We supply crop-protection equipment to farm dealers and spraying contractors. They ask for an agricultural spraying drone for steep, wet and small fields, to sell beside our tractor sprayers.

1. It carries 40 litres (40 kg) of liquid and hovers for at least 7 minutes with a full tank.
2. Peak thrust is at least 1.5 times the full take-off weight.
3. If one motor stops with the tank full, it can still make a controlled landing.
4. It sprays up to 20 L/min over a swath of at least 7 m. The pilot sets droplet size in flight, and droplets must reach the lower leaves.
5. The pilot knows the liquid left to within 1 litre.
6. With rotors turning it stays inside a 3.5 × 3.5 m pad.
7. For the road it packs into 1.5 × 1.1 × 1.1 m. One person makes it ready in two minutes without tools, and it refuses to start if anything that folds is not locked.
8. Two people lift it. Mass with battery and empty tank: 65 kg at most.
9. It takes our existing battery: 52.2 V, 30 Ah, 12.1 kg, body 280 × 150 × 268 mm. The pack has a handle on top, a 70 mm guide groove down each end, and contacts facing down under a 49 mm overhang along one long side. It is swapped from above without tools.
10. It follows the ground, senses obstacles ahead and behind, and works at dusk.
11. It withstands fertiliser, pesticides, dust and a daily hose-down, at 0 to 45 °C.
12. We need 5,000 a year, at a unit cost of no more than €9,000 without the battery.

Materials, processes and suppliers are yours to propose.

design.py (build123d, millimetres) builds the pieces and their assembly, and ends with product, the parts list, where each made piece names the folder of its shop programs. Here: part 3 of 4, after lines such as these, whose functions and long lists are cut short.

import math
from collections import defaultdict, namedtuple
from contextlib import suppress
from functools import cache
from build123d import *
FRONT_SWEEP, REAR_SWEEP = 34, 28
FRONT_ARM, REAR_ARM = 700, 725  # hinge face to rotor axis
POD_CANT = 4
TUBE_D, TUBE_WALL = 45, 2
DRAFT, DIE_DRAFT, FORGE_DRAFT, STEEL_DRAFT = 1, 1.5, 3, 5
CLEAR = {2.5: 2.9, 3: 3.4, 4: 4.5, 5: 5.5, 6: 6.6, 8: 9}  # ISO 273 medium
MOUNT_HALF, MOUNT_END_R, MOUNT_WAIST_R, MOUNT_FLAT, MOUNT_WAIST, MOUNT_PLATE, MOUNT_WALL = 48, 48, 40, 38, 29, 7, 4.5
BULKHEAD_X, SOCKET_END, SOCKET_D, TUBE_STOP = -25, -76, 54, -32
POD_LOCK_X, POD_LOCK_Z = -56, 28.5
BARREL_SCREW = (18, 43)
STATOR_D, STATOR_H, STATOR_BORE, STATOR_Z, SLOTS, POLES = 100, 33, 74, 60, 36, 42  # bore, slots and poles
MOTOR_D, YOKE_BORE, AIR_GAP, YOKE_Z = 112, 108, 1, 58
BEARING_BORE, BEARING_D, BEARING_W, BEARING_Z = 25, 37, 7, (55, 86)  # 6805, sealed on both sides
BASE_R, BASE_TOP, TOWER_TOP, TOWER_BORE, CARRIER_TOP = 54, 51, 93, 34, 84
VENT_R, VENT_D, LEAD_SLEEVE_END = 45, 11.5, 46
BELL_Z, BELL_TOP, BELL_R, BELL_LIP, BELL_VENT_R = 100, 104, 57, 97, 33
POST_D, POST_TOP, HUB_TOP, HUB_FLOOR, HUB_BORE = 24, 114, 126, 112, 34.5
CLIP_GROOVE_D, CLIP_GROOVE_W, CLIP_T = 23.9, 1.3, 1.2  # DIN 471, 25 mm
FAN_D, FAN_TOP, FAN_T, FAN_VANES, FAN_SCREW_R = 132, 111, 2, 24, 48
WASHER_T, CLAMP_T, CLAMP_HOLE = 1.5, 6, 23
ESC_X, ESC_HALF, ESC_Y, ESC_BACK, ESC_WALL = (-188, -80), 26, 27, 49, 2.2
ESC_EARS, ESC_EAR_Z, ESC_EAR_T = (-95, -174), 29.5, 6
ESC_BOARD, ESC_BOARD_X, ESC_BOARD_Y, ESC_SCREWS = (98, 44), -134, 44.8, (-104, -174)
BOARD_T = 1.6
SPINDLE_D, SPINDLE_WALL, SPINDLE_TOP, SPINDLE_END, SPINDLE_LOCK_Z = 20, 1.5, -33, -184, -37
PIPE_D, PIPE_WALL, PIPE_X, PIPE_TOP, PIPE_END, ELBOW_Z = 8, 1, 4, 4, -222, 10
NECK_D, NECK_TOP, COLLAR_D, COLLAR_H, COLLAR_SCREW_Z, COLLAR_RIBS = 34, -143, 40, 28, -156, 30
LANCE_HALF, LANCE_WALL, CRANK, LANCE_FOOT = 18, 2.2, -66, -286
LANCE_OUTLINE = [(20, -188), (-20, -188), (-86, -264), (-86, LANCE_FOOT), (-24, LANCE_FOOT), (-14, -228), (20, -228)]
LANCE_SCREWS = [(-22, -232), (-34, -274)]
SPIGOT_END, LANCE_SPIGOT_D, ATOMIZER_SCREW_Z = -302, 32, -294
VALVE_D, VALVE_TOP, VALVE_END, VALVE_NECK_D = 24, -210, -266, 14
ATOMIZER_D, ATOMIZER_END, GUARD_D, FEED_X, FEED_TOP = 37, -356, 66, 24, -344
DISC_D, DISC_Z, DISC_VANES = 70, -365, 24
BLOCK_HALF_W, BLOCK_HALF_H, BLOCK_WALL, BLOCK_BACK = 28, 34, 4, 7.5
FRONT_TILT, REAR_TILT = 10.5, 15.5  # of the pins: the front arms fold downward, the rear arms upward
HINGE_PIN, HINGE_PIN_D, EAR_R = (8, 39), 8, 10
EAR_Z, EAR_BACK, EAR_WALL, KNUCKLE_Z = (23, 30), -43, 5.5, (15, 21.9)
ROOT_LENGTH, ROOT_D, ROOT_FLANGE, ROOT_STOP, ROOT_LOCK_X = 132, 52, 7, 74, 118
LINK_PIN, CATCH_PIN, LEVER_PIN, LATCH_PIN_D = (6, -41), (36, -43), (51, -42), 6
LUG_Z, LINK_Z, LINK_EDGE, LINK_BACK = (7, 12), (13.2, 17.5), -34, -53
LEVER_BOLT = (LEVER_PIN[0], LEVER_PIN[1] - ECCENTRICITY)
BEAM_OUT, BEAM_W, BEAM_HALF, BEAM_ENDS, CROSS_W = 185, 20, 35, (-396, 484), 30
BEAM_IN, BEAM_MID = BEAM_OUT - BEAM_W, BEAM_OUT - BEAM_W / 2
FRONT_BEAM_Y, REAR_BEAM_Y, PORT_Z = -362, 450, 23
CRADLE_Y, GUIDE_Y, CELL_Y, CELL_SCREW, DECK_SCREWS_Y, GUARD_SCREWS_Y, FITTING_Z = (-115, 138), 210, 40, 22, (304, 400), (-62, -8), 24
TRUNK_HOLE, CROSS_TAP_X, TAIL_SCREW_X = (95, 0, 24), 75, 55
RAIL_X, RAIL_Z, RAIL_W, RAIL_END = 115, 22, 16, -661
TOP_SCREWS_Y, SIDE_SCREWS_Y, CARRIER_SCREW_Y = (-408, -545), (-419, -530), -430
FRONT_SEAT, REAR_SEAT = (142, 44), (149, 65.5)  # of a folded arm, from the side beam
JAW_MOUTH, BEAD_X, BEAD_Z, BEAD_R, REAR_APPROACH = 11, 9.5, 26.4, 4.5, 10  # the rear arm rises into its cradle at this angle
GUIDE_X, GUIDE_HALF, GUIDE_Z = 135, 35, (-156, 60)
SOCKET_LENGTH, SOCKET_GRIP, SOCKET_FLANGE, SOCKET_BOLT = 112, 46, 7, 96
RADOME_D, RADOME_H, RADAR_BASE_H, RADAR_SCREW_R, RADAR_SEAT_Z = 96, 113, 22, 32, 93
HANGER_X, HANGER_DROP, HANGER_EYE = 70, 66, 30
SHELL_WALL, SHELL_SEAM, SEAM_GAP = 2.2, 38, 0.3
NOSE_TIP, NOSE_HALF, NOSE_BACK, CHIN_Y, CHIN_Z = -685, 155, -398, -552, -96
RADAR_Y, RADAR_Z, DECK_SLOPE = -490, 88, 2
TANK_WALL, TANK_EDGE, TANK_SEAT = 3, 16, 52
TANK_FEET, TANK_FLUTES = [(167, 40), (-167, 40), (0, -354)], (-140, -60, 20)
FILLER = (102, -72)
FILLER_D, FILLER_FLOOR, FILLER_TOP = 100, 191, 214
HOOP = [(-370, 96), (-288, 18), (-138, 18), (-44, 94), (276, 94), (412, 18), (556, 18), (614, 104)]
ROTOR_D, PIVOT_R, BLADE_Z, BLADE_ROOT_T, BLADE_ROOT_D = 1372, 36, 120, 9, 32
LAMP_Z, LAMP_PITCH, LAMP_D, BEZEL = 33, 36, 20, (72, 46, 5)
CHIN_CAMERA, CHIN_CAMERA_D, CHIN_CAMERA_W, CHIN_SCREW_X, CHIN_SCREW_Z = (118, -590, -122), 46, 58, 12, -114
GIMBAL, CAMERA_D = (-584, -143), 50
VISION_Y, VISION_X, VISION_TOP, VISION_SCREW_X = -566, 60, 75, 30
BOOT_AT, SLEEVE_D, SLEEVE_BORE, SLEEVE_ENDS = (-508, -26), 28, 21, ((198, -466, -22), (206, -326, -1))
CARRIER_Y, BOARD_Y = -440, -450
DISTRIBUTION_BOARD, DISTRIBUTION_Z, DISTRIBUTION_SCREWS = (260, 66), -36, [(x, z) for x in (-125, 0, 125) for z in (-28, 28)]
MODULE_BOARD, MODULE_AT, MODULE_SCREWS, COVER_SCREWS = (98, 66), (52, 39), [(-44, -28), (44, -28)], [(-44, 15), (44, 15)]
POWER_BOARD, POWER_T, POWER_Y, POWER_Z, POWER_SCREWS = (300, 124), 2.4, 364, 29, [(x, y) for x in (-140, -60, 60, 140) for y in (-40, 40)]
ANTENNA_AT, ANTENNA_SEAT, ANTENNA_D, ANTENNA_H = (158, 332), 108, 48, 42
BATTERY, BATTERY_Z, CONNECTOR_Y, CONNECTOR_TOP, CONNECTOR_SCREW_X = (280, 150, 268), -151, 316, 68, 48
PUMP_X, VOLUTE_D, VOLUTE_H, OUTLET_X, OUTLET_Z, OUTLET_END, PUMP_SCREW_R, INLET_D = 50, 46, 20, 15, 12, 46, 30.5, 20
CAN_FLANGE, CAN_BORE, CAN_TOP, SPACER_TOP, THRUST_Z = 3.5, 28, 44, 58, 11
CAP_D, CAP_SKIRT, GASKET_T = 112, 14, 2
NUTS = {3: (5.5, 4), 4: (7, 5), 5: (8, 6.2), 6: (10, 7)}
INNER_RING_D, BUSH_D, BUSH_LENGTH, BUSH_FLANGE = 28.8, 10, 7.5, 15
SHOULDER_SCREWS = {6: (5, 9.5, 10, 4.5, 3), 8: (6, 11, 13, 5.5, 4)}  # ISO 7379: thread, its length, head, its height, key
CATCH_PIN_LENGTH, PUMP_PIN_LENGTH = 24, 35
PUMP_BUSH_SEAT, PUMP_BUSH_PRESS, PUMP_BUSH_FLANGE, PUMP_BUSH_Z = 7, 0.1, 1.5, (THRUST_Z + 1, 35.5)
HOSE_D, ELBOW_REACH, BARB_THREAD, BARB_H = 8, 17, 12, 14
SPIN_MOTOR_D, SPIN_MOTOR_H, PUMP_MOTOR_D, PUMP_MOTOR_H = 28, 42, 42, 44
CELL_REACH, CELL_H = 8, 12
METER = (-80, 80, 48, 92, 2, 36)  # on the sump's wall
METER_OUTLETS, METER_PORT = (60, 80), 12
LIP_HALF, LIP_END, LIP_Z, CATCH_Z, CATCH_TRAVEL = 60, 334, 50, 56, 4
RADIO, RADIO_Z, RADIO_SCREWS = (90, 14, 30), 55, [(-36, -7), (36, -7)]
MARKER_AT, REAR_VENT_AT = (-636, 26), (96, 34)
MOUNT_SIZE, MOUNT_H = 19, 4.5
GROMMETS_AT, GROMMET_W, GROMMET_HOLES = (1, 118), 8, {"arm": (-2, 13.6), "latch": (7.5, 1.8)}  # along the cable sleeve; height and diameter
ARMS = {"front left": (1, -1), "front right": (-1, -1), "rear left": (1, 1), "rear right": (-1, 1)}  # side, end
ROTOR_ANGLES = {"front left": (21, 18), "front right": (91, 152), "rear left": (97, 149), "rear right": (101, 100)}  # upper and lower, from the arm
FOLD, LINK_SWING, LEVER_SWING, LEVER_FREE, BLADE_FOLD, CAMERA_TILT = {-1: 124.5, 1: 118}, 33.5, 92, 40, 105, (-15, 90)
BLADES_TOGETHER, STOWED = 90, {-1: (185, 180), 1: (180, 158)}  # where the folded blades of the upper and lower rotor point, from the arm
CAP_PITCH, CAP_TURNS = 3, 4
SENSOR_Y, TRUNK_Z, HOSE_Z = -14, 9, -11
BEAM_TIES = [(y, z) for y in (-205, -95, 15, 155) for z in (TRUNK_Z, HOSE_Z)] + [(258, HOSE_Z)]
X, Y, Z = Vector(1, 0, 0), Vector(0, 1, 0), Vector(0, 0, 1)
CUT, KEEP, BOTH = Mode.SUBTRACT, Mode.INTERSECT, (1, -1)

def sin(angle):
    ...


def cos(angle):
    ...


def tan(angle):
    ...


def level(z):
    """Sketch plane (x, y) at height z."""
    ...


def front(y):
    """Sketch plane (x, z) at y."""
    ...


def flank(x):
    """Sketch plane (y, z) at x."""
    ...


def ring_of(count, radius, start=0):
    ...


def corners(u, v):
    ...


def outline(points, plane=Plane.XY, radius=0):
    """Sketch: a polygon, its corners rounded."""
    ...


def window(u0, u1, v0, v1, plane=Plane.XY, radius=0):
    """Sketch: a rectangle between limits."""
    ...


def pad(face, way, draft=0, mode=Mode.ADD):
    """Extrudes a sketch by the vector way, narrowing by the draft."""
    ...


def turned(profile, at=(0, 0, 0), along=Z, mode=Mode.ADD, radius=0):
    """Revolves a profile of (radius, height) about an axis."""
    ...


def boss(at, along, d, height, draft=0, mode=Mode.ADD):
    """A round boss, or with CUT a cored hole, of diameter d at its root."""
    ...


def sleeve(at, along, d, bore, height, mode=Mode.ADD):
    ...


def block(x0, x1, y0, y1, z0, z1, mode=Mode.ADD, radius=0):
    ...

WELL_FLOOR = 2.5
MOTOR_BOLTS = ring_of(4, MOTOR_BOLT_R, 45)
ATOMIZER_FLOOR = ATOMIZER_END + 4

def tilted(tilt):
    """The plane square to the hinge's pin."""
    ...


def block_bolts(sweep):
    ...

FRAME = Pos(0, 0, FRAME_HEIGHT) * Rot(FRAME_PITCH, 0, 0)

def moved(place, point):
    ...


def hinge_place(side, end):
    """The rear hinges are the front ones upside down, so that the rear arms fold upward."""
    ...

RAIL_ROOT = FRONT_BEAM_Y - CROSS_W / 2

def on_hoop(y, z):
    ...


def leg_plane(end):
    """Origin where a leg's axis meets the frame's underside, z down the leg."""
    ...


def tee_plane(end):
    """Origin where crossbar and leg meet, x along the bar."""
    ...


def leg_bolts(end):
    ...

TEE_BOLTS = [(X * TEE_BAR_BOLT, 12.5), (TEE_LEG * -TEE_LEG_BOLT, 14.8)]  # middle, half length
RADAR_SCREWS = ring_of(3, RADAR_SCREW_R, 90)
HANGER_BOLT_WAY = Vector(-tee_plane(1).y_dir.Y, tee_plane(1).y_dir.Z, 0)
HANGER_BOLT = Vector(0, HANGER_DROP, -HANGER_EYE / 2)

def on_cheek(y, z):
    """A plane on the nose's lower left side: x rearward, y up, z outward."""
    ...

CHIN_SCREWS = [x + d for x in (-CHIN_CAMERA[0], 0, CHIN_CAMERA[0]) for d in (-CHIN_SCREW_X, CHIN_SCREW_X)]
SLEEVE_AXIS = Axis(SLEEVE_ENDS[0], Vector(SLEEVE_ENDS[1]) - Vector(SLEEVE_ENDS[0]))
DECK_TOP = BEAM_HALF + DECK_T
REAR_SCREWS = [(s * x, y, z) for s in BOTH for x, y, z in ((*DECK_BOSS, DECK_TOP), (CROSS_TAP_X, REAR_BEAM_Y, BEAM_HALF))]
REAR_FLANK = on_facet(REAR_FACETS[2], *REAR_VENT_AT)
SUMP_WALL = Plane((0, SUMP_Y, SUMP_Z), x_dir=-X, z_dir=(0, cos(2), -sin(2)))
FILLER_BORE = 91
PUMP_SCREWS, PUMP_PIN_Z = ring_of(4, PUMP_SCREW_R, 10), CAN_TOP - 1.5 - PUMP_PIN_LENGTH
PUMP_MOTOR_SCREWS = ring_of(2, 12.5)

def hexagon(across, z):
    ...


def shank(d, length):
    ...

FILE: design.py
def make_cone_screw(d, length):
    """ISO 4027 set screw; origin at the apex of its 90 degree point."""
    flat = d / 20
    with BuildPart() as screw:
        turned([(0, flat), (flat, flat), (d / 2, d / 2), (d / 2, length + flat), (0, length + flat)])
        pad(hexagon(d / 2, length + flat), Z * -0.55 * d, mode=CUT)
    return screw.part


def make_lock_nut(d):
    across, height = NUTS[d]
    with BuildPart() as nut:
        pad(hexagon(across, 0), Z * 0.8 * d)
        boss((0, 0, 0), Z, 0.94 * across, height)
        boss((0, 0, 0), Z, d, height, mode=CUT)
    return nut.part


def make_pin(d, length):
    with BuildPart() as pin:
        boss((0, 0, 0), Z, d, length)
        chamfer(pin.edges().filter_by(GeomType.CIRCLE), d / 10)
    return pin.part


def make_ring(d, bore, height):
    """Washers, gaskets, seals, ring magnets and the rings of bearings."""
    with BuildPart() as ring:
        sleeve((0, 0, 0), Z, d, bore, height)
    return ring.part


def make_o_ring(bore, cord):
    with BuildPart() as ring:
        Torus((bore + cord) / 2, cord / 2)
    return ring.part


def make_circlip():
    r = CLIP_GROOVE_D / 2
    with BuildPart() as clip:
        boss((0, 0.6, 0), Z, 2 * r + 4.8, CLIP_T)
        block(-6.1, 6.1, -r - 4.4, 0, 0, CLIP_T)
        sleeve((0, 0, 0), Z, 2 * r + 8.8, 2 * r, CLIP_T, KEEP)
        block(-2.1, 2.1, -r - 5, 0, 0, CLIP_T, CUT)
        for side in BOTH:
            boss((side * 4.1, -r - 1.8, 0), Z, 2, CLIP_T, mode=CUT)
    return clip.part


def make_shoulder_screw(d, length):
    """ISO 7379; the shoulder ends at z = 0."""
    thread_d, thread_length, head, height, key = SHOULDER_SCREWS[d]
    with BuildPart() as screw:
        shank(thread_d, thread_length)
        boss((0, 0, 0), Z, d - 0.03, length)
        boss(Z * length, Z, head, height)
        pad(hexagon(key, length + height), Z * -0.6 * height, mode=CUT)
    return screw.part


def make_hinge_bush():
    with BuildPart() as bush:
        sleeve(Z, -Z, BUSH_D, HINGE_PIN_D + 0.04, BUSH_LENGTH)
        sleeve(Z, -Z, BUSH_FLANGE, HINGE_PIN_D + 0.04, 1)
    return bush.part


def make_pump_bush():
    """Runs on the spindle, its flange on the thrust washer."""
    with BuildPart() as bush:
        for d, height in ((PUMP_BUSH_SEAT + PUMP_BUSH_PRESS, PUMP_BUSH_Z[1] - PUMP_BUSH_Z[0]), (9, PUMP_BUSH_FLANGE)):
            sleeve(Z * PUMP_BUSH_Z[0], Z, d, 4.05, height)
    return bush.part


def make_hose_barb():
    """M6 thread below z = 0, a tail for a 5 mm bore above."""
    barbs = [point for z in (5, 8, 11) for point in ((2.45, z), (3, z))]
    with BuildPart() as barb:
        pad(hexagon(8, 0), Z * 3)
        turned([(0, -BARB_THREAD), (3, -BARB_THREAD), (3, 3), *barbs, (2.35, BARB_H), (0, BARB_H)])
        boss(Z * -BARB_THREAD, Z, 3.5, BARB_THREAD + BARB_H, mode=CUT)
    return barb.part


def make_tie_mount():
    """Self-adhesive; the cable lies along x."""
    half = MOUNT_SIZE / 2
    with BuildPart() as mount:
        block(-half, half, -half, half, 0, 1.5, radius=2)
        block(-5, 5, -3, 3, 1.5, MOUNT_H)
        block(-2.6, 2.6, -3, 3, 1.5, MOUNT_H - 1.3, CUT)
    return mount.part


def make_thermal_pad(length, width, thickness):
    with BuildPart() as sheet:
        block(-length / 2, length / 2, -width / 2, width / 2, 0, thickness)
    return sheet.part


# ---------------------------------------------------------------- bought units of the arms

def make_stator():
    """Laminated stack with a coil on each tooth, and the potted sleeve of its leads."""
    r, top = STATOR_D / 2, STATOR_Z + STATOR_H
    with BuildPart() as stator:
        with BuildSketch(level(STATOR_Z)):
            Circle(STATOR_BORE / 2 + 2.5)
            with PolarLocations(r - 6, SLOTS):
                Rectangle(12, 3)
            with PolarLocations(r, SLOTS):
                Rectangle(3, 7)
            Circle(r, mode=KEEP)
            Circle(STATOR_BORE / 2, mode=CUT)
        extrude(amount=STATOR_H)
        coil = pad(window(-3.3, 3.3, STATOR_Z - 4, top + 4, flank(r - 9.5)), X * 7.5, mode=Mode.PRIVATE)
        with PolarLocations(0, SLOTS):
            add(coil)
        boss((0, VENT_R, STATOR_Z - 2), -Z, 10, STATOR_Z - 2 - LEAD_SLEEVE_END)
    return stator.part


def make_magnet_ring():
    with BuildPart() as ring:
        with BuildSketch(level(STATOR_Z)):
            with PolarLocations(STATOR_D / 2 + AIR_GAP + 2, POLES):
                Rectangle(4, 6.4)
        extrude(amount=STATOR_H)
        sleeve(Z * YOKE_Z, Z, MOTOR_D, YOKE_BORE, BELL_Z - YOKE_Z)
    return ring.part


def arm_length(end):
    return REAR_ARM if end > 0 else FRONT_ARM


def pod_on_arm(side, end):
    return Pos(arm_length(end), 0, 0) * Rot(-side * end * POD_CANT, 0, 0)


def make_arm_tube(side, end):
    """Rolled carbon tube, supplied cut and drilled; its cross holes set the pod's cant."""
    with BuildPart() as tube:
        sleeve(X * ROOT_STOP, X, TUBE_D, TUBE_D - 2 * TUBE_WALL, arm_length(end) + TUBE_STOP - ROOT_STOP)
        with Locations(Pos(ROOT_LOCK_X, 0, 0), pod_on_arm(side, end) * Pos(POD_LOCK_X, 0, 0)):
            Cylinder(2.55, TUBE_D + 2, mode=CUT)
        with Locations(pod_on_arm(side, end) * Pos(ESC_BOARD_X, 0, 0) * Rot(90, 0, 0)):
            Cylinder(2.05, TUBE_D + 2, mode=CUT)
    return tube.part


def make_hose_elbow():
    """Push-in elbow; origin at the crossing of its axes."""
    with BuildPart() as elbow:
        Sphere(7)
        for way in (-X, -Z):
            boss((0, 0, 0), way, 13.6, ELBOW_REACH)
        for way in (-X, -Z):
            turned([(0, -2), (2.8, -2), (2.8, ELBOW_Z - PIPE_TOP), (PIPE_D / 2, ELBOW_Z - PIPE_TOP), (PIPE_D / 2, ELBOW_REACH), (0, ELBOW_REACH)], along=way, mode=CUT)
    return elbow.part


def make_spray_valve():
    floor = LANCE_OUTLINE[-1][1]
    with BuildPart() as valve:
        turned([(PIPE_D / 2, VALVE_TOP), (9, VALVE_TOP), (9, floor + 2.6), (VALVE_NECK_D / 2 - 0.05, floor + 2.6), (VALVE_NECK_D / 2 - 0.05, floor), (VALVE_D / 2 - 1, floor), (VALVE_D / 2, floor - 1),
                (VALVE_D / 2, VALVE_END + 14), (7, VALVE_END + 11), (7, VALVE_END), (3, VALVE_END), (3, PIPE_END), (PIPE_D / 2, PIPE_END)])
    return valve.part


SPIN_SCREWS = ring_of(2, 9.5, 90)


def make_motor_case(d, height, shaft, screws):
    """A small sealed brushless motor with its driver; face at z = 0, shaft downward."""
    with BuildPart() as case:
        boss((0, 0, 0), Z, d, height)
        chamfer(case.edges().sort_by(Axis.Z)[-1], d / 20)
        boss((0, 0, 0), Z, shaft + 0.06, height - 4, mode=CUT)
        for x, y in screws:
            boss((x, y, 0), Z, 3, 7, mode=CUT)
    return case.part


def make_atomizer_shaft():
    """With a flat for the disc and an M3 end."""
    seat, end = DISC_Z + 6 - ATOMIZER_FLOOR, DISC_Z - ATOMIZER_FLOOR
    with BuildPart() as shaft:
        boss(Z * (end + 0.5), Z, 4, SPIN_MOTOR_H - 4.55 - end)
        block(1.5, 3, -3, 3, end, seat, CUT)
        boss(Z * (end + 1), -Z, 3, 6)
    return shaft.part


def make_pump_shaft():
    with BuildPart() as shaft:
        boss(Z * -12, Z, 5, PUMP_MOTOR_H + 7.95)
        block(2, 3, -3, 3, -12, -6, CUT)
    return shaft.part


def make_pump_coupling():
    """Cup with the driving magnets."""
    with BuildPart() as cup:
        turned([(16.8, 25), (21.5, 25), (21.5, 49), (7, 49), (7, SPACER_TOP - 6), (0, SPACER_TOP - 6), (0, SPACER_TOP - 12), (16.8, SPACER_TOP - 12)])
        with BuildSketch(level(SPACER_TOP - 12)):
            Circle(2.49)
            split(bisect_by=Plane.YZ.offset(2), keep=Keep.BOTTOM)
        extrude(amount=6, mode=CUT)
    return cup.part


def make_latch_sensor():
    """Inductive switch, its face at x = 0."""
    with BuildPart() as sensor:
        block(-20, 0, -4, 4, 0, 5)
    return sensor.part


# ---------------------------------------------------------------- bought units of the body

def make_cable_sleeve():
    length, r = (Vector(SLEEVE_ENDS[1]) - Vector(SLEEVE_ENDS[0])).length, SLEEVE_D / 2 - 0.05
    ribs = [(r - dip, k * 7 + z) for k in range(1, int(length / 7)) for dip, z in ((0, 0), (2, 1), (2, 3), (0, 4))]
    with BuildPart() as tube:
        turned([(SLEEVE_BORE / 2, -4), (r, -4), *ribs, (r, length), (SLEEVE_BORE / 2, length)])
    return tube.part


def make_grommet():
    """Split insert that grips the leads at each end of a cable sleeve."""
    with BuildPart() as grommet:
        boss(Z * -GROMMET_W / 2, Z, SLEEVE_BORE + 1, GROMMET_W)
        for up, d in GROMMET_HOLES.values():
            boss((0, up, -GROMMET_W / 2), Z, d, GROMMET_W, mode=CUT)
    return grommet.part


def make_radar():
    """Phased-array module on its pedestal; it stands on z = 0."""
    with BuildPart() as radar:
        boss((0, 0, 0), Z, 82, 20)
        pad(hexagon(68, 20), Z * 100)
        for x, y in RADAR_SCREWS:
            boss((x, y, 0), Z, 4, 10, mode=CUT)
    return radar.part


def make_lamp():
    """Twin spotlight, drawn about the cover's bolt, z forward from the rail's end."""
    depth, up = RAIL_END - NOSE_TIP - SHELL_WALL, LAMP_Z - RAIL_Z
    with BuildPart() as lamp:
        block(-29, 29, -6, up + 11, 0, depth, radius=4)
        for side in BOTH:
            turned([(0, 0), (LAMP_D / 2, 0), (LAMP_D / 2, 6), (LAMP_D / 2 - 1.5, 6), (4, 2.5), (2, 4.5), (0, 5)], (side * LAMP_PITCH / 2, up, depth))
        boss((0, 0, 0), Z, CLEAR[5], depth, mode=CUT)
    return lamp.part


def make_vision_unit():
    """The upper pair of fisheye cameras; origin on its top face."""
    with BuildPart() as unit:
        block(-VISION_X - 8, VISION_X + 8, -8, 8, -12, 0, radius=3)
        for side in BOTH:
            turned([(0, 0), (5.8, 0), (5.8, 17), (4.5, 19.5), (2.5, 20.7), (0, 21)], (side * VISION_X, 0, 0))
            boss((side * VISION_SCREW_X, 0, 0), -Z, 3.2, 12, mode=CUT)
    return unit.part


def chin_foot():
    """The foot by which a camera is screwed to the chin's wall."""
    block(-20, 20, CHIN_Y - 6, CHIN_Y, CHIN_SCREW_Z - 8, CHIN_SCREW_Z + 10)
    for side in BOTH:
        boss((side * CHIN_SCREW_X, CHIN_Y, CHIN_SCREW_Z), -Y, 3, 7.5, mode=CUT)


def make_chin_camera():
    _, y, z = CHIN_CAMERA
    half, r = CHIN_CAMERA_W / 2, CHIN_CAMERA_D / 2
    with BuildPart() as camera:
        rim = [(r - 6, half - 1), (r - 5, half), (r - 2, half), (r, half - 2), (r, half - 8), (r - 2, half - 10)]
        turned([(0, half - 1), *rim, *((u, -v) for u, v in rim[::-1]), (0, 1 - half)], (0, y, z), X)
        block(-18, 18, y, CHIN_Y - 6, CHIN_SCREW_Z - 8, CHIN_SCREW_Z + 10)
        turned([(0, 0), (8, 0), (8, r), (5, r + 2.5), (0, r + 3.5)], (0, y, z), Vector(0, -sin(20), -cos(20)))
        chin_foot()
    return camera.part


def make_gimbal_yoke():
    y, z = GIMBAL
    gap = CAMERA_D / 2 + 1
    with BuildPart() as yoke:
        block(-gap - 10, gap + 10, y - 10, CHIN_Y - 6, CHIN_SCREW_Z - 2, CHIN_SCREW_Z + 10, radius=4)
        for side in BOTH:
            block(side * gap, side * (gap + 8), y - 9, y + 9, z, CHIN_SCREW_Z)
            turned([(0, 0), (17, 0), (17, 11), (14, 14), (0, 14)], (side * gap, y, z), X * side)
            boss((side * gap, y, z), X * side, 8.06, 8, mode=CUT)
        chin_foot()
    return yoke.part


def make_pilot_camera():
    r = CAMERA_D / 2
    with BuildPart() as camera:
        boss(X * -(r + 0.9), X, CAMERA_D, CAMERA_D + 1.8)
        fillet(camera.edges().filter_by(GeomType.CIRCLE), 12)
        boss(X * -(r + 8), X, 8, CAMERA_D + 16)
        turned([(0, 0), (15, 0), (15, r + 4), (13, r + 5), (11, r + 5), (9, r + 2), (5, r + 3.5), (0, r + 4)], along=-Y)
    return camera.part


def make_radio():
    """Sealed module with two stub aerials; origin on its back."""
    w, t, h = RADIO
    with BuildPart() as radio:
        pad(window(-w / 2, w / 2, -h / 2, h / 2, front(0), 3), Y * t)
        for side in BOTH:
            turned([(0, 0), (4, 0), (4, 10), (3, 12), (2.5, 48), (0, 49)], (side * w / 2, t / 2, 5), X * side)
        for x, z in RADIO_SCREWS:
            turned([(0, 0), (CLEAR[3] / 2, 0), (CLEAR[3] / 2, 5), (3.3, 5), (3.3, t), (0, t)], (x, 0, z), Y, CUT)
    return radio.part


def make_satellite_antenna():
    with BuildPart() as antenna:
        turned([(0, 0), (21, 0), (21, 10), (14, 12), (14, ANTENNA_H - 5), (0, ANTENNA_H - 5)])
    return antenna.part


def make_load_cell():
    """A bridge on two screws along y, with the tank's pin on a nose toward -x."""
    with BuildPart() as cell:
        block(-8, 8, -CELL_SCREW - 6, CELL_SCREW + 6, 0, 6, radius=2)
        block(-CELL_REACH - 8, 8, -14, 14, 2, CELL_H, radius=3)
        block(-20, 20, -15, 15, 0, 2, CUT)
        seat = TANK_SEAT - BEAM_HALF
        turned([(0, CELL_H), (6.7, CELL_H), (6.7, seat), (4.8, seat + 6), (0, seat + 6)], X * -CELL_REACH)
        for side in BOTH:
            boss((0, side * CELL_SCREW, 0), Z, CLEAR[4], 6, mode=CUT)
    return cell.part


def make_flowmeter():
    """Two channels, each from a pump's outlet to two hose sockets. Drawn on the sump's wall."""
    x0, x1, y0, y1, z0, z1 = METER
    with BuildPart() as meter:
        block(x0, x1, y0, y1, z0, z1, radius=4)
        for side in BOTH:
            inlet = side * PUMP_X + OUTLET_X
            boss((inlet, OUTLET_END - 9, OUTLET_Z), Y, 18, y0 + 10 - OUTLET_END)
            for y in METER_OUTLETS:
                boss((side * x1, y, OUTLET_Z), X * side, 14, METER_PORT)
            boss((inlet, OUTLET_END, OUTLET_Z), -Y, 12, 9, mode=CUT)
            boss((inlet, OUTLET_END, OUTLET_Z), Y, 8, METER_OUTLETS[1] + 5 - OUTLET_END, mode=CUT)
            for y in METER_OUTLETS:
                boss((inlet, y, OUTLET_Z), X * side, 6, x1, mode=CUT)
    return meter.part


def make_level_sensor():
    with BuildPart() as sensor:
        turned([(0, 0), (13, 0), (13, 9), (11, 11), (0, 11)])
    return sensor.part


def make_pump_strainer():
    with BuildPart() as thimble:
        turned([(6.9, 0), (7.8, 0), (8.28, -2.5), (7.8, -2.5), (8.32, -5), (7.8, -5), (7.8, -6), (9.5, -6), (9, -45), (0, -45), (0, -44.4), (8.4, -44.4), (8.8, -7), (6.9, -7)])
        for k in range(6):
            block(-10, 10, -3, 3, -12 - 5 * k, -10.8 - 5 * k, CUT)
    return thimble.part


def make_filler_strainer():
    r = FILLER_BORE / 2 - 0.2
    with BuildPart() as basket:
        turned([(r - 2, 1.5), (r + 1.1, 1.5), (r + 1.1, 0), (r, 0), (r, -4), (r - 8, -90), (0, -90), (0, -89), (r - 9, -89), (r - 2, -4)])
        for k in range(-3, 4):
            block(-20, 20, 7 * k - 1, 7 * k + 1, -91, -88, CUT)
    return basket.part


def make_tank_vent():
    with BuildPart() as vent:
        turned([(2.5, -2), (3.8, -2), (4.8, 0), (4.2, 0), (4.2, 2.5), (9, 2.5), (9, 5), (5, 7), (5, 15), (3.5, 17), (2.5, 17)])
    return vent.part

CONNECTOR, CONTACTS = (-37, 37, CONNECTOR_Y - 7.5, CONNECTOR_Y + 7.5), range(-28, 29, 8)


def make_battery_connector():
    """Takes the battery's blades."""
    # Its contact springs, and the tails that are soldered into the power board, are not drawn
    with BuildPart() as header:
        block(*CONNECTOR, POWER_Z, CONNECTOR_TOP, radius=5)
        chamfer(header.edges().group_by(Axis.Z)[-1], 1)
        block(-CONNECTOR_SCREW_X - 6, CONNECTOR_SCREW_X + 6, CONNECTOR_Y - 10, CONNECTOR_Y + 10, DECK_TOP, DECK_TOP + 4, radius=4)
        block(-10.5, 10.5, CONNECTOR[2], CONNECTOR[2] + 3, CATCH_Z - 0.5, CATCH_Z + 4.2, CUT)
        for x in CONTACTS:
            block(x - 1, x + 1, CONNECTOR_Y - 3, CONNECTOR_Y + 5, CONNECTOR_TOP - 14, CONNECTOR_TOP, CUT)
        for side in BOTH:
            boss((side * CONNECTOR_SCREW_X, CONNECTOR_Y, DECK_TOP), Z, CLEAR[4], 4, mode=CUT)
    return header.part


BATTERY_TOP = BATTERY_Z + BATTERY[2]
CATCH_Y = (CONNECTOR[2] - 12, CONNECTOR[2] - 4)


def make_battery():
    half_w, half_l = BATTERY[0] / 2, BATTERY[1] / 2
    with BuildPart() as battery:
        block(-half_w, half_w, GUIDE_Y - half_l, GUIDE_Y + half_l, BATTERY_Z, BATTERY_TOP, radius=14)
        chamfer(battery.edges().group_by(Axis.Z)[-1], 8)
        block(-LIP_HALF, LIP_HALF, GUIDE_Y + half_l - 20, LIP_END, LIP_Z, BATTERY_TOP, radius=6)
        grip = [(-80, 0), (-62, 36), (62, 36), (80, 0), (62, 0), (52, 23), (-52, 23), (-62, 0)]
        pad(outline([(x, BATTERY_TOP + z) for x, z in grip], front(GUIDE_Y - 12)), Y * 24)
        for side in BOTH:
            block(side * (GUIDE_X - 0.3), side * half_w, GUIDE_Y - GUIDE_HALF - 0.3, GUIDE_Y + GUIDE_HALF + 0.3, BATTERY_Z, BATTERY_TOP, CUT)
            for k in range(-5, 6):
                block(k * 20 - 5, k * 20 + 5, GUIDE_Y + side * half_l, GUIDE_Y + side * (half_l - 4), BATTERY_Z + 20, LIP_Z - 20, CUT)
        block(CONNECTOR[0] - 0.4, CONNECTOR[1] + 0.4, CONNECTOR[2] - 0.4, CONNECTOR[3] + 0.4, LIP_Z, CONNECTOR_TOP + 1, CUT, 5)
        for x in CONTACTS:
            block(x - 1, x + 1, CONNECTOR_Y - 2.5, CONNECTOR_Y + 4.5, CONNECTOR_TOP - 12, CONNECTOR_TOP + 1)
        block(-10.1, 10.1, CATCH_Y[0] - CATCH_TRAVEL, CATCH_Y[1], CATCH_Z - 0.1, BATTERY_TOP, CUT)
        block(-10.1, 10.1, CATCH_Y[0] - 20, CONNECTOR[2], CATCH_Z - 0.1, CATCH_Z + 4.1, CUT)
    return battery.part


def make_battery_catch():
    """The battery's sprung slider, which hooks into the header."""
    y0, y1 = CATCH_Y
    tip = CONNECTOR[2] + 2.5
    shape = [(y0 - 14, CATCH_Z), (tip - 2.5, CATCH_Z), (tip, CATCH_Z + 3.4), (tip, CATCH_Z + 4), (y1, CATCH_Z + 4), (y1, BATTERY_TOP + 8), (y0, BATTERY_TOP + 8), (y0, CATCH_Z + 4), (y0 - 14, CATCH_Z + 4)]
    with BuildPart() as catch:
        pad(outline(shape, flank(-10)), X * 20)
    return catch.part


# ---------------------------------------------------------------- where each copy stands, and how it gets there

PLACES, BODIES = defaultdict(list), defaultdict(list, frame=[])
JOINS, ORDER, JOINTS, STOPS, DRIVES, BENDS = [], [], [], [], [], []
HERE, OVER = Location(), Rot(180, 0, 0)
UPPER, LOWER = 0, 1


def facing(at, z_dir, x_dir=None):
    return Plane(at, x_dir=x_dir, z_dir=z_dir).location


def listed(vector):
    return [round(v, 5) for v in vector]


class Station:
    """A sub-assembly: where its coordinates lie, the body that it moves with, and the steps that put it together."""

    def __init__(self, place, body, steps):
        self.place, self.body, self.steps = place, body, steps

    def point(self, at):
        return listed(moved(self.place, at))

    def way(self, along):
        return listed(moved(self.place, along) - self.place.position)

    def at(self, place=HERE, body=None):
        return Station(self.place * place, body or self.body, self.steps)

    def aside(self, place=HERE, body=None):
        return Station(self.place * place, body or self.body, [])

    def copy(self, piece, place=HERE, body=None, **joins):
        PLACES[piece].append(self.place * place)
        name = f"{piece}-{len(PLACES[piece])}"
        BODIES[body or self.body].append(name)
        JOINS.extend([name, other, kind] for kind, others in joins.items() for other in ([others] if isinstance(others, str) else others))
        return name

    def step(self, names, come, travel):
        self.steps.append({"put": names, "from": self.way(come), "travel": travel} if self.steps else {"put": names})
        return names

    def put(self, piece, place=HERE, come=Z, travel=40, **joins):
        return self.step([self.copy(piece, place, **joins)], come, travel)[0]

    def lead(self, name, *moves):
        """A copy that needs several moves, listed from its place outward."""
        self.steps.append({"put": [name], "path": [self.way(move) for move in moves]})

    def unit(self, fixed, moving, body, place=HERE, come=Z, travel=40, **joins):
        """The two parts of a bought unit; the second moves with another body."""
        return self.step([self.copy(fixed, place, **joins), self.copy(moving, place, body)], come, travel)

    def close(self, name):
        """Ends a group that was built aside."""
        ORDER.append({"group": name, "steps": self.steps})
        return "@" + name

    def fit(self, name, group, come, travel):
        self.step([group.close(name)], come, travel)

    def screws(self, piece, seats, out, well=0):
        return self.step([self.copy(piece, facing(seat, out)) for seat in seats], out, SCREWS[piece][2] + 2 + well)

    def bolt(self, piece, middle, out, half):
        """A through bolt and its lock nut."""
        self.screws(piece, [middle + out * half], out)
        self.put(f"Lock nut M{SCREWS[piece][1]}", facing(middle - out * half, -out), -out, 14)

    def joint(self, name, at, axis, kind="hinge", **more):
        """The body of this name moves on the station's."""
        JOINTS.append({"name": name, "type": kind, "on": self.body, "moves": name, "at": self.point(at), "axis": self.way(axis), **more})
        return name


# Machine screws without a lock nut carry a thread-locking patch, which is not drawn
SCREWS = {"Cap screw M4x65": ("ISO4762", 4, 65), "Cap screw M5x10": ("ISO4762", 5, 10), "Cap screw M5x45": ("ISO4762", 5, 45), "Cap screw M5x80": ("ISO4762", 5, 80), "Cap screw M6x30": ("ISO4762", 6, 30), "Blade bolt": ("ISO4762", 8, 30),
          **{f"Button screw M{d}x{length}": ("ISO7380", d, length) for d, lengths in ((3, (6, 10)), (4, (8, 12, 35)), (5, (8, 40)), (6, (45,)), (8, (35,))) for length in lengths},
          **{f"Tapping screw {d}x{length}": ("TAPPING", d, length) for d, lengths in ((2.9, (9.5, 13, 16, 19)), (4.8, (32,))) for length in lengths}, "Set screw M5x8": ("ISO4026", 5, 8)}


def stop(joint, at, *between):
    STOPS.append({"joint": joint, "at": at, "between": between})


def drive(joint, by, rated, peak, rpm):
    DRIVES.append({"joint": joint, "by": by, "rated": rated, "peak": peak, "speed": 6 * rpm})


def other_side(plane, side):
    """A plane of the left side, or its twin on the right."""
    return Plane(*(Vector(side * v.X, v.Y, v.Z) for v in (plane.origin, plane.x_dir, plane.z_dir))).location


def build_radar(seat, thickness):
    """Base, module and radome, screwed from behind through a plate."""
    base = seat.put("Radar base")
    seat.put("Radar", Pos(0, 0, 2.5))
    seat.screws("Button screw M4x12", [(x, y, -thickness) for x, y in RADAR_SCREWS], -Z)
    seat.put("Radome", travel=RADOME_H, glue=base)


def build_hoop(floor, side, hand):
    gear = floor.aside()
    hoop = gear.put(f"Landing hoop {hand}")
    for first in (1, 5):
        foot = (on_hoop(*HOOP[first]) + on_hoop(*HOOP[first + 1])) / 2
        gear.steps.append({"put": [gear.copy("Foot pad", Pos(side * foot.X, foot.Y, foot.Z), press=hoop)], "along": hoop})
    for end, which in ((-1, "Front"), (1, "Rear")):
        leg = gear.at(other_side(leg_plane(end), side))
        leg.put(f"{which} leg socket {hand}", come=-Z, travel=60)
        leg.bolt("Button screw M5x40", Z * SOCKET_BOLT, Y * -side * end, 14.75)
    return gear


HANGER = facing((HANGER_X, tee_plane(1).origin.Y, tee_plane(1).origin.Z - HANGER_DROP), -X, -Y)


def build_landing_gear(floor):
    gear = floor.aside()
    gear.fit("left hoop", build_hoop(floor, 1, "left"), X, 0)
    radar = floor.aside(HANGER)
    radar.put("Radar hanger")
    build_radar(radar.at(Rot(0, 0, 180)), 3)
    for end, which in ((-1, "Front"), (1, "Rear")):
        gear.put(f"{which} crossbar", tee_plane(end).location * Pos(tee_plane(end).origin.X, 0, 0), -X)
    gear.fit("rear radar", radar, -X, 340)
    gear.at(HANGER).bolt("Button screw M4x35", HANGER_BOLT, HANGER_BOLT_WAY, 12.3)
    gear.fit("right hoop", build_hoop(floor, -1, "right"), -X, 40)
    for side, end in corners(1, 1):
        tee = gear.at(other_side(tee_plane(end), side))
        tee.put("Tee half A", come=Y)
        tee.put("Tee half B", come=-Y)
        for middle, half in TEE_BOLTS:
            tee.bolt("Button screw M4x35", middle, Y * -side * end, half)
    return gear


def sensor_place(side):
    """Under the roof of a hinge block, looking at the arm root's flange."""
    return facing((-1, side * SENSOR_Y, BLOCK_HALF_H - BLOCK_WALL - 3 * tan(DRAFT)), (sin(DRAFT), 0, -cos(DRAFT)), (cos(DRAFT), 0, sin(DRAFT)))


def build_frame(frame):
    beams = frame.aside()
    beams.put("Cross beam", Pos(0, FRONT_BEAM_Y, 0))
    for side, hand in ((1, "left"), (-1, "right")):
        rail = frame.aside()
        beam = rail.put("Side beam", Rot(0, 90 - 90 * side, 0))
        rail.step([rail.copy("Tie mount", facing((side * BEAM_IN, y, z), X * -side, Y), glue=beam) for y, z in BEAM_TIES], X * -side, 10)
        for end, which, sweep, (x, z) in ((-1, "Front", FRONT_SWEEP, FRONT_SEAT), (1, "Rear", REAR_SWEEP, REAR_SEAT)):
            hinge = rail.put(f"{which} hinge block {hand}", hinge_place(side, end), X * side)
            rail.at(hinge_place(side, end)).put("Latch sensor", sensor_place(side), X, glue=hinge)
            bolts = [moved(hinge_place(1, end), at) for at in block_bolts(sweep)]
            seats = [(side * BEAM_IN, at.Y, at.Z) for at in bolts]
            rail.step([rail.copy("Crush sleeve M6", facing(at, X * side)) for at in seats], X * -side, BEAM_W)
            rail.screws("Cap screw M6x30", seats, X * -side)
            cradle = rail.at(facing((side * BEAM_OUT, CRADLE_Y[end > 0], 0), Z * end, X * side))
            cradle.put("Cradle liner", Pos(x, 0, z) * Rot(0, REAR_APPROACH * (end > 0), 0), Y, glue=cradle.put(f"{which} arm cradle", come=X))
            rail.screws("Tapping screw 4.8x32", [(side * BEAM_IN, CRADLE_Y[end > 0], up * FITTING_Z) for up in BOTH], X * -side)
        rail.put("Battery guide", facing(Y * GUIDE_Y, Z, X * side), X * -side)
        rail.screws("Tapping screw 4.8x32", [(side * BEAM_OUT, GUIDE_Y, up * FITTING_Z) for up in BOTH], X * side)
        ports = [(side * BEAM_OUT, y, up * PORT_Z) for y in (FRONT_BEAM_Y, REAR_BEAM_Y) for up in BOTH]
        rail.step([rail.copy("Crush sleeve M8", facing(at, X * -side)) for at in ports], X * side, BEAM_W)
        beams.fit(f"{hand} beam", rail, X * side, 40)
        if side > 0:
            beams.put("Cross beam", Pos(0, REAR_BEAM_Y, 0), -X)
        beams.screws("Button screw M8x35", ports, X * side)
    for side in BOTH:
        beams.put("Nose rail", Pos(side * RAIL_X, 0, RAIL_Z), -Y)
        beams.screws("Cap screw M5x45", [(side * RAIL_X, RAIL_ROOT + CROSS_W, RAIL_Z)], Y)
    for (x, y), out in zip(TANK_FEET, (X, -X, -Y)):
        cell = beams.at(facing(Vector(x, y, BEAM_HALF) + out * CELL_REACH, Z, out))
        cell.put("Load cell")
        cell.screws("Button screw M4x12", [(0, s * CELL_SCREW, 6) for s in BOTH], Z)
    beams.put("Tank guard")
    beams.screws("Button screw M4x8", [(-BEAM_MID, y, BEAM_HALF + 3.09) for y in GUARD_SCREWS_Y], Z)
    return beams


def build_motor(seat, name, sense, angle):
    """One motor on its face of the mount."""
    seat.joint(name, Z * STATOR_Z, Z * sense)
    core = seat.aside()
    base = core.put("Motor base")
    stator = core.put("Stator", glue=base)
    inner = [core.unit("Bearing outer ring", "Bearing inner ring", name, Pos(0, 0, z), come, 20, press=base)[1] for z, come in zip(BEARING_Z, (-Z, Z))]
    shaft = core.put("Rotor shaft", come=-Z, travel=75, body=name, press=inner)
    seat.fit(f"{name} stator", core, Z, 20)
    seat.screws("Cap screw M5x10", [(x, y, BASE_TOP) for x, y in MOTOR_BOLTS], Z)
    rotor = seat.at(Rot(0, 0, angle), name)
    cup = rotor.aside()
    bell = cup.put("Rotor bell", press=shaft)  # a transition fit that only centres: the circlip takes the thrust, and no torque passes the shaft
    drive(name, [stator, cup.put("Magnet ring", come=-Z, glue=bell)], 10, 15, 2100)
    rotor.fit(f"{name} bell", cup, Z, 65)
    rotor.put("Circlip", Pos(0, 0, HUB_FLOOR), travel=25, snap=shaft)
    rotor.put("Fan disc")
    rotor.screws("Button screw M3x10", [(0, s * FAN_SCREW_R, FAN_TOP) for s in BOTH], Z)


def build_blades(pod, arm, tier):
    body, upright, hand, sense = rotors_of(arm)[tier]
    rotor = pod.at(upright * Rot(0, 0, ROTOR_ANGLES[arm][tier] * sense), body)
    clamp, pivots = rotor.copy("Blade clamp"), [rotor.at(Rot(0, 0, turn)) for turn in (0, 180)]
    for k, pivot in enumerate(pivots):
        name = f"{rotor.body} blade {k + 1}"
        wing = pivot.aside()
        foil = wing.put("Blade CCW" if hand > 0 else "Blade CW", Pos(0, 0, BLADE_Z) * upright, body=name)
        spacer = wing.put("Blade sleeve", Pos(PIVOT_R, 0, POST_TOP), travel=15)
        washers = [wing.put("Blade washer", facing((PIVOT_R, 0, z), Z * -up), Z * up, 8, press=spacer) for up, z in zip(BOTH, (HUB_TOP, POST_TOP))]
        pivot.fit(name, wing, Z, 15)
        pivot.joint(name, (PIVOT_R, 0, BLADE_Z), Z * (1 - 2 * k), range=[-BLADE_FOLD, BLADE_FOLD], holds_by=[washers[0], foil])
    rotor.step([clamp], Z, 15)
    rotor.screws("Blade bolt", [(s * PIVOT_R, 0, HUB_TOP + CLAMP_T) for s in BOTH], Z)


ESC_BOARD_PLACE = facing((ESC_BOARD_X, ESC_BOARD_Y, 0), -Y, X)


def build_controller(seat, saddle):
    box = seat.aside()
    case = box.put("Controller case", glue=saddle)  # a bead of silicone that only seals, and is cut to open the case
    box.put("Controller pad", facing((ESC_BOARD_X, ESC_BOARD_Y, 0), Y, X), -Y, glue=case)
    box.put("Controller board", ESC_BOARD_PLACE, -Y)
    box.screws("Button screw M3x6", [(x, ESC_BOARD_Y - BOARD_T, 0) for x in ESC_SCREWS], -Y)
    box.put("Controller gland", come=-Y, glue=case)
    box.put("Controller lens", facing((ESC_X[0], ESC_Y, 0), (-cos(DIE_DRAFT), sin(DIE_DRAFT), 0), (sin(DIE_DRAFT), cos(DIE_DRAFT), 0)), -X, glue=case)
    return box


def build_lance(pod, name):
    lance = pod.aside()
    lance.put("Lance shell")
    lance.put("Lance spindle", come=Y)
    valve = lance.put("Spray valve", Pos(PIPE_X, 0, 0), Y)
    pipe = lance.put("Feed pipe", Pos(PIPE_X, 0, 0), travel=200, press=valve)  # a toothed push-in collet and its O-ring grip the pipe
    lance.put("Lance lid", come=Y)
    lance.screws("Tapping screw 2.9x16", [(x, 2.5, z) for x, z in LANCE_SCREWS], Y)
    lance.put("Lance collar", travel=140)
    head = pod.aside(Pos(CRANK, 0, 0))
    disc = head.at(body=head.joint(f"{name} disc", Z * DISC_Z, Z))
    housing = head.put("Atomizer housing")
    drive(disc.body, head.unit("Atomizer motor", "Atomizer shaft", disc.body, Pos(0, 0, ATOMIZER_FLOOR), travel=90), 0.08, 0.2, 14000)
    head.put("Atomizer seal", Pos(0, 0, ATOMIZER_END), -Z, 20, press=housing)
    head.screws("Button screw M3x10", [(x, y, ATOMIZER_END) for x, y in SPIN_SCREWS], -Z)
    head.put("Hose barb", Pos(FEED_X, 0, FEED_TOP) * Rot(0, 0, 30), travel=BARB_THREAD + 2)
    layers = disc.aside()
    layers.put("Disc ring", weld=layers.put("Spray disc"))
    disc.fit(disc.body, layers, -Z, 20)
    disc.put("Lock nut M3", facing(Z * DISC_Z, -Z), -Z, 10)
    lance.fit(f"{name} atomizer", head, -Z, 20)
    for side in BOTH:
        lance.screws("Tapping screw 2.9x13", [(0, side * (COLLAR_D / 2 - 0.6), COLLAR_SCREW_Z)], Y * side)
        lance.screws("Tapping screw 2.9x9.5", [(CRANK, side * (ATOMIZER_D / 2 - 0.1), ATOMIZER_SCREW_Z)], Y * side)
    pod.fit(f"{name} lance", lance, -Z, 160)
    pod.put("Cone screw", facing((SPINDLE_D / 2 - 1.5, 0, SPINDLE_LOCK_Z), X), X, 8)
    pod.lead(pod.copy("Hose elbow", Pos(PIPE_X, 0, ELBOW_Z), press=pipe), Z * 14, X * 70)  # a push-in collet


def rotors_of(name):
    """Name, seat, hand (1: anticlockwise from above) and direction of its own z, for the two rotors of an arm."""
    side, end = ARMS[name]
    return [(f"{name} upper rotor", HERE, side * end, 1), (f"{name} lower rotor", OVER, -side * end, -1)]


def stowed(name, headings=STOWED):
    """Rotors and blades as they must lie before an arm folds."""
    (side, end), values = ARMS[name], {}
    for (rotor, _, hand, up), angle, heading in zip(rotors_of(name), ROTOR_ANGLES[name], headings[end]):
        values.update({rotor: hand * (side * heading - 90 * up - angle) % 360, f"{rotor} blade 1": BLADES_TOGETHER, f"{rotor} blade 2": BLADES_TOGETHER})
    return values


def before_folding(name):
    """The latch is open and the blades are stowed; a rear arm folds over the front one."""
    values, ahead = {f"{name} lever": LEVER_FREE, f"{name} link": LINK_SWING, **stowed(name)}, name.replace("rear", "front")
    return values if ahead == name else {**before_folding(ahead), f"{ahead} arm": FOLD[-1], **values}


def build_arm(frame, name):
    side, end = ARMS[name]
    which, hand = name.capitalize().split()
    square = tilted(REAR_TILT if end > 0 else FRONT_TILT)
    hinge = frame.at(hinge_place(side, end))
    latch, upward = hinge.at(HERE if side > 0 else OVER), Z * -side * end
    pivot, pin = square.from_local_coords((HINGE_PIN[0], side * HINGE_PIN[1])), square.z_dir
    hinge_block = f"{which} hinge block {hand}-1"
    cradled = [f"Cradle liner-{2 * (side < 0) + (end > 0) + 1}", f"{name.capitalize()} arm tube-1"]

    # The cradle holds the arm folded; spread, the latch holds it against its stop
    arm = hinge.aside(body=hinge.joint(f"{name} arm", pivot, pin * side, range=[0, FOLD[end]], after=before_folding(name), holds_by=cradled))
    root = arm.put(f"{which} arm root {hand}")
    for up in BOTH:
        arm.put("Hinge bush", facing(pivot + pin * up * KNUCKLE_Z[1], pin * up), pin * up, 10, press=root)
    arm.put("Catch pin", Pos(CATCH_PIN[0], side * CATCH_PIN[1], -CATCH_PIN_LENGTH / 2), press=root)
    boom = arm.at(OVER if end > 0 else HERE)
    pod = boom.at(pod_on_arm(side, end))
    tube = boom.put(f"{name.capitalize()} arm tube", come=X, travel=70, glue=root)
    keeper = arm.put("Lever keeper", HERE if side > 0 else OVER, X, 620, press=tube)
    pod.put("Motor mount", come=X, travel=60, glue=tube)
    for (rotor, turn, sense, up), angle in zip(rotors_of(name), ROTOR_ANGLES[name]):
        seat = pod.at(turn)
        boom.screws("Set screw M5x8", [(ROOT_LOCK_X, 0, up * (ROOT_D / 2 + 2))], Z * up)
        seat.screws("Button screw M5x8", [(POD_LOCK_X, 0, POD_LOCK_Z)], Z)
        build_motor(seat, rotor, sense * up, angle * up)

    hinge.fit(arm.body, arm, square.x_dir, 60)
    foot = pivot - pin * EAR_Z[1]
    hinge.put("Hinge pin", facing(foot, pin), pin, 75)
    hinge.put("Lock nut M6", facing(foot, -pin), -pin, 14)

    # The link hangs free only while the lever is open
    link = latch.aside(body=latch.joint(f"{name} link", (*LINK_PIN, 0), -Z, range=[0, LINK_SWING], after={f"{name} lever": LEVER_FREE}, holds_by="hand"))
    channel = link.put("Latch link")
    cam = link.aside()
    lever = cam.put("Latch lever", body=f"{name} lever")
    cam.put("Latch eccentric", Pos(*LEVER_PIN), travel=25)
    link.fit(f"{name} lever", cam, Y, 40)
    link.joint(f"{name} lever", (*LEVER_PIN, 0), -Z, range=[0, LEVER_SWING], holds_by=[keeper, lever])
    BENDS.extend([cradled, [keeper, lever]])
    link.bolt("Button screw M6x45", Vector(LEVER_BOLT), upward, LINK_Z[1])
    latch.fit(f"{name} latch", link, -Y, 40)
    foot = Vector(LINK_PIN) - upward * LINK_Z[1]
    latch.put("Latch pin", facing(foot, upward), upward, 50, body=link.body)
    latch.put("Lock nut M5", facing(foot, -upward), -upward, 12, body=link.body)
    stop(arm.body, 0, root, hinge_block)
    stop(link.body, LINK_SWING, channel, hinge_block)
    stop(f"{name} lever", 0, lever, root)
    stop(f"{name} lever", LEVER_SWING, lever, channel)
    return Station(pod.place, pod.body, frame.steps)


def finish_pod(pod, name):
    for rotor, turn, _, _ in rotors_of(name):
        seat = pod.at(turn)
        seat.fit(f"{rotor} controller", build_controller(seat, seat.put("Controller saddle", come=Y)), Y, 20)
    for turn in (HERE, OVER):
        pod.at(turn).screws("Cap screw M4x65", [(x, ESC_Y + ESC_EAR_T, ESC_EAR_Z) for x in ESC_EARS], Y)
    build_blades(pod, name, LOWER)
    build_lance(pod, name)
    for turn in (HERE, OVER):
        half = pod.at(turn)
        half.put("Barrel half", come=Y, travel=80)
        half.screws("Button screw M3x10", [(BARREL_SCREW[0], MOUNT_FLAT - 0.25 + WELL_FLOOR, up * BARREL_SCREW[1]) for up in BOTH], Y, 40)


def board_place(x, z):
    return facing((x, BOARD_Y, z), -Y, X)


POWER_PLACE = facing((0, POWER_Y, POWER_Z), -Z, X)


def build_electronics(frame):
    stack = frame.aside()
    stack.put("Board carrier")
    stack.put("Radio", Pos(0, CARRIER_Y, RADIO_Z), Y)
    stack.screws("Button screw M3x10", [(x, CARRIER_Y + 5, RADIO_Z + z) for x, z in RADIO_SCREWS], Y)
    board = stack.at(board_place(0, DISTRIBUTION_Z))
    board.put("Distribution board")
    board.screws("Button screw M3x6", [(x, y, BOARD_T) for x, y in DISTRIBUTION_SCREWS], Z)
    for side, piece in ((1, "Avionics board"), (-1, "Spray board")):
        board = stack.at(board_place(side * MODULE_AT[0], MODULE_AT[1]))
        board.put(piece)
        board.screws("Button screw M3x6", [(x, y, BOARD_T) for x, y in MODULE_SCREWS], Z)
        board.put("Module cover", Pos(0, 0, BOARD_T))
        board.screws("Button screw M3x10", [(x, y, BOARD_T + 2.4) for x, y in COVER_SCREWS], Z)
    frame.fit("board stack", stack, -Y, 260)
    frame.screws("Button screw M4x12", [(s * RAIL_X, CARRIER_SCREW_Y, RAIL_Z + RAIL_W / 2 + 3.6) for s in BOTH], Z)

    deck = frame.aside()
    deck.put("Rear deck")
    board = deck.at(POWER_PLACE)
    power = board.put("Power board")
    board.screws("Button screw M3x10", [(x, y, POWER_T) for x, y in POWER_SCREWS], Z)
    deck.put("Battery connector", solder=power)
    deck.screws("Button screw M4x8", [(s * CONNECTOR_SCREW_X, CONNECTOR_Y, DECK_TOP + 4) for s in BOTH], Z)
    frame.fit("power deck", deck, Z, 60)
    frame.screws("Button screw M4x8", [(s * BEAM_MID, y, DECK_TOP) for s in BOTH for y in DECK_SCREWS_Y], Z)


def build_pump(wall, name, tank):
    inlet = wall.aside()
    volute = inlet.put("Pump volute", weld=tank)
    inlet.put("Pump strainer", Pos(0, 0, -3), -Z, press=volute)
    wall.fit(f"{name} volute", inlet, Z, 60)
    wet = wall.aside()
    rotor = wall.joint(name, Z * VOLUTE_H, Z)
    can = wet.put("Pump can")
    wet.put("Pump spindle", Pos(0, 0, PUMP_PIN_Z), -Z, press=can)
    wet.put("Pump O-ring", Pos(0, 0, VOLUTE_H + 0.6), -Z, 15)
    wheel = wall.aside(body=rotor)
    impeller = wheel.put("Pump impeller")
    magnet = wheel.put("Impeller magnet", Pos(0, 0, 21), weld=impeller)
    wheel.put("Pump bush", come=-Z, travel=30, press=impeller)
    wet.fit(f"{name} impeller", wheel, -Z, 30)
    wet.put("Thrust washer", Pos(0, 0, THRUST_Z), -Z, 15)
    wall.fit(f"{name} can", wet, Z, 25)
    dry = wall.aside()
    dry.put("Pump spacer")
    motor = dry.unit("Pump motor", "Pump shaft", rotor, Pos(0, 0, SPACER_TOP))
    dry.screws("Button screw M3x6", [(x, y, SPACER_TOP - 3) for x, y in PUMP_MOTOR_SCREWS], -Z)
    dry.put("Pump coupling", come=-Z, body=rotor, press=motor[1], magnet=magnet)  # one body, though the magnets drive across the can's wall without touching
    wall.fit(f"{name} drive", dry, Z, 30)
    wall.screws("Tapping screw 2.9x16", [(x, y, VOLUTE_H + CAN_FLANGE + 3) for x, y in PUMP_SCREWS], Z)
    drive(rotor, motor, 0.15, 0.3, 12000)
    return volute


def build_tank(frame):
    sprayer = frame.aside()
    tank = sprayer.put("Tank", rests=[f"Load cell-{k + 1}" for k in range(len(TANK_FEET))])
    wall = sprayer.at(SUMP_WALL.location)
    wall.put("Level sensor", weld=tank)
    neck = sprayer.put("Filler neck", Pos(*FILLER, FILLER_TOP), weld=tank)
    volutes = [build_pump(wall.at(Pos(-side * PUMP_X, 0, 0)), f"{hand} pump", tank) for side, hand in ((1, "left"), (-1, "right"))]
    wall.put("Flowmeter", come=Y, travel=12, press=volutes)  # two push-in collets
    frame.fit("sprayer", sprayer, Z, 340)
    filler = frame.at(Pos(*FILLER, FILLER_TOP))
    filler.put("Filler strainer", travel=100, rests=neck)
    lid = filler.aside(body=filler.joint("cap", (0, 0, 0), Z, "screw", pitch=CAP_PITCH, range=[0, 360 * CAP_TURNS], comes_out=True))
    cap = lid.put("Tank cap", Pos(0, 0, GASKET_T))
    lid.put("Cap gasket", Pos(0, 0, -0.3), -Z, press=cap)
    lid.put("Tank vent", Pos(0, 0, GASKET_T), snap=cap)
    filler.fit("cap", lid, Z, 30)


def cheek_place(side, y, z):
    return other_side(on_cheek(y, z), side)


def sleeve_plane(side):
    """At the cable sleeve's mouth: z along it, y up."""
    at, way = (Vector(side * v.X, v.Y, v.Z) for v in (SLEEVE_AXIS.position, SLEEVE_AXIS.direction))
    return Plane(at, Z.cross(way), way)


def build_cheeks(frame):
    for side, hand in ((1, "left"), (-1, "right")):
        cheek, sleeve_line = frame.copy(f"Nose side {hand}"), sleeve_plane(side)
        frame.lead(cheek, X * side * 70, Z * -60, Y * -300)
        boot, conduit = frame.copy(f"Cable boot {hand}", cheek_place(side, *BOOT_AT), glue=cheek), frame.aside(sleeve_line.location)
        tube = conduit.put("Cable sleeve", glue=boot)
        for along, come in zip(GROMMETS_AT, (-Z, Z)):
            conduit.put("Grommet", Pos(0, 0, along), come, 32, press=tube)
        frame.lead(conduit.close(f"{hand} sleeve"), sleeve_line.z_dir * -35, X * side * 6, Z * 100)
        frame.lead(boot, sleeve_line.z_dir * -15, X * side * 60)
        frame.screws("Button screw M4x8", [(side * (RAIL_X + RAIL_W / 2 + WELL_FLOOR), y, RAIL_Z) for y in SIDE_SCREWS_Y], X * side, 70)


def build_shells(frame):
    top = frame.aside()
    top.put("Nose top")
    build_radar(top.at(Pos(0, RADAR_Y, RADAR_SEAT_Z)), SHELL_WALL)
    top.put("Vision unit", Pos(0, VISION_Y, VISION_TOP), -Z)
    top.screws("Tapping screw 2.9x19", [(s * VISION_SCREW_X, VISION_Y, VISION_TOP - 12) for s in BOTH], -Z)
    frame.fit("nose top", top, Z, 80)
    frame.screws("Button screw M4x8", [(s * RAIL_X, y, RAIL_Z + RAIL_W / 2 + WELL_FLOOR) for s in BOTH for y in TOP_SCREWS_Y], Z, 70)

    face = frame.aside()
    cover = face.put("Front cover")
    for side in BOTH:
        face.put("Lamp", facing((side * RAIL_X, RAIL_END, RAIL_Z), -Y, X), Y, 12, glue=cover)
        face.put("Lamp bezel", facing((side * RAIL_X, NOSE_TIP, RAIL_Z), -Y, X), -Y, glue=cover)
        face.put("Side marker", cheek_place(side, *MARKER_AT), X * side, glue=cover)
        face.put("Chin camera", Pos(side * CHIN_CAMERA[0], 0, 0), -Z)
    tilt = face.joint("camera", (0, *GIMBAL), X, range=CAMERA_TILT)
    drive(tilt, face.step([face.copy("Gimbal yoke"), face.copy("Pilot camera", Pos(0, *GIMBAL), tilt)], -Z, 40), 0.03, 0.08, 15)
    face.screws("Button screw M3x6", [(x, CHIN_Y + SHELL_WALL, CHIN_SCREW_Z) for x in CHIN_SCREWS], Y)
    frame.fit("front cover", face, -Y, 160)
    frame.screws("Button screw M5x40", [(s * RAIL_X, NOSE_TIP - 2, RAIL_Z) for s in BOTH], -Y)

    rear = frame.aside()
    shell = rear.put("Rear shell")
    for side in BOTH:
        for piece in ("Satellite antenna", "Antenna cap"):
            rear.put(piece, Pos(side * ANTENNA_AT[0], ANTENNA_AT[1], ANTENNA_SEAT), travel=45, glue=shell)
        rear.put("Rear vent", other_side(REAR_FLANK, side), X * side, glue=shell)
    frame.fit("rear shell", rear, Z, 80)
    frame.screws("Button screw M4x8", [(x, y, z + WELL_FLOOR) for x, y, z in REAR_SCREWS], Z, 85)
    frame.put("Tail cover", come=Y)
    frame.screws("Button screw M4x8", [(s * TAIL_SCREW_X, REAR_BEAM_Y + CROSS_W / 2 + WELL_FLOOR, 0) for s in BOTH], Y, 60)


def build_battery(frame):
    pack = frame.at(body=frame.joint("battery", (0, GUIDE_Y, 0), Z, "slide", range=[0, GUIDE_Z[1] - BATTERY_Z], comes_out=True, holds_by=["Battery catch-1", "Battery connector-1"], after={"battery catch": CATCH_TRAVEL}))
    catch = pack.joint("battery catch", (0, CATCH_Y[0], CATCH_Z), -Y, "slide", range=[0, CATCH_TRAVEL], holds_by="hand")  # a spring inside the battery shuts it
    stop(pack.body, 0, pack.unit("Battery", "Battery catch", catch, travel=280)[0], "Battery guide-1")


def lay_out():
    floor = Station(HERE, "frame", ORDER)
    frame = floor.at(FRAME)
    floor.fit("landing gear", build_landing_gear(floor), Z, 10)
    frame.fit("beams", build_frame(frame), Z, 60)
    frame.screws("Cap screw M5x80", [(side * x, y, BEAM_HALF) for side, end in corners(1, 1) for x, y in leg_bolts(end)], Z)
    pods = {name: build_arm(frame, name) for name in ARMS}
    build_electronics(frame)
    build_cheeks(frame)
    build_tank(frame)
    for name, pod in pods.items():
        finish_pod(pod, name)
    build_shells(frame)
    for name, pod in pods.items():
        build_blades(pod, name, UPPER)
    build_battery(frame)
    return frame, pods


def copies(piece, shape):
    return [place * shape for place in PLACES[piece]]


# ---------------------------------------------------------------- harnesses and hoses

HARNESSES = []
DISTRIBUTION, POWER, AVIONICS, SPRAY = (f"{board} board-1" for board in ("Distribution", "Power", "Avionics", "Spray"))
COLOURS = {"VALVE": "violet", "VIDEO_P": "brown", "VIDEO_N": "grey", "V": "red", "+": "orange", "GND": "black", "CANH": "yellow", "CANL": "green", "CELL_N": "green", "U": "yellow", "W": "blue", "SPIN": "blue", "": "white"}
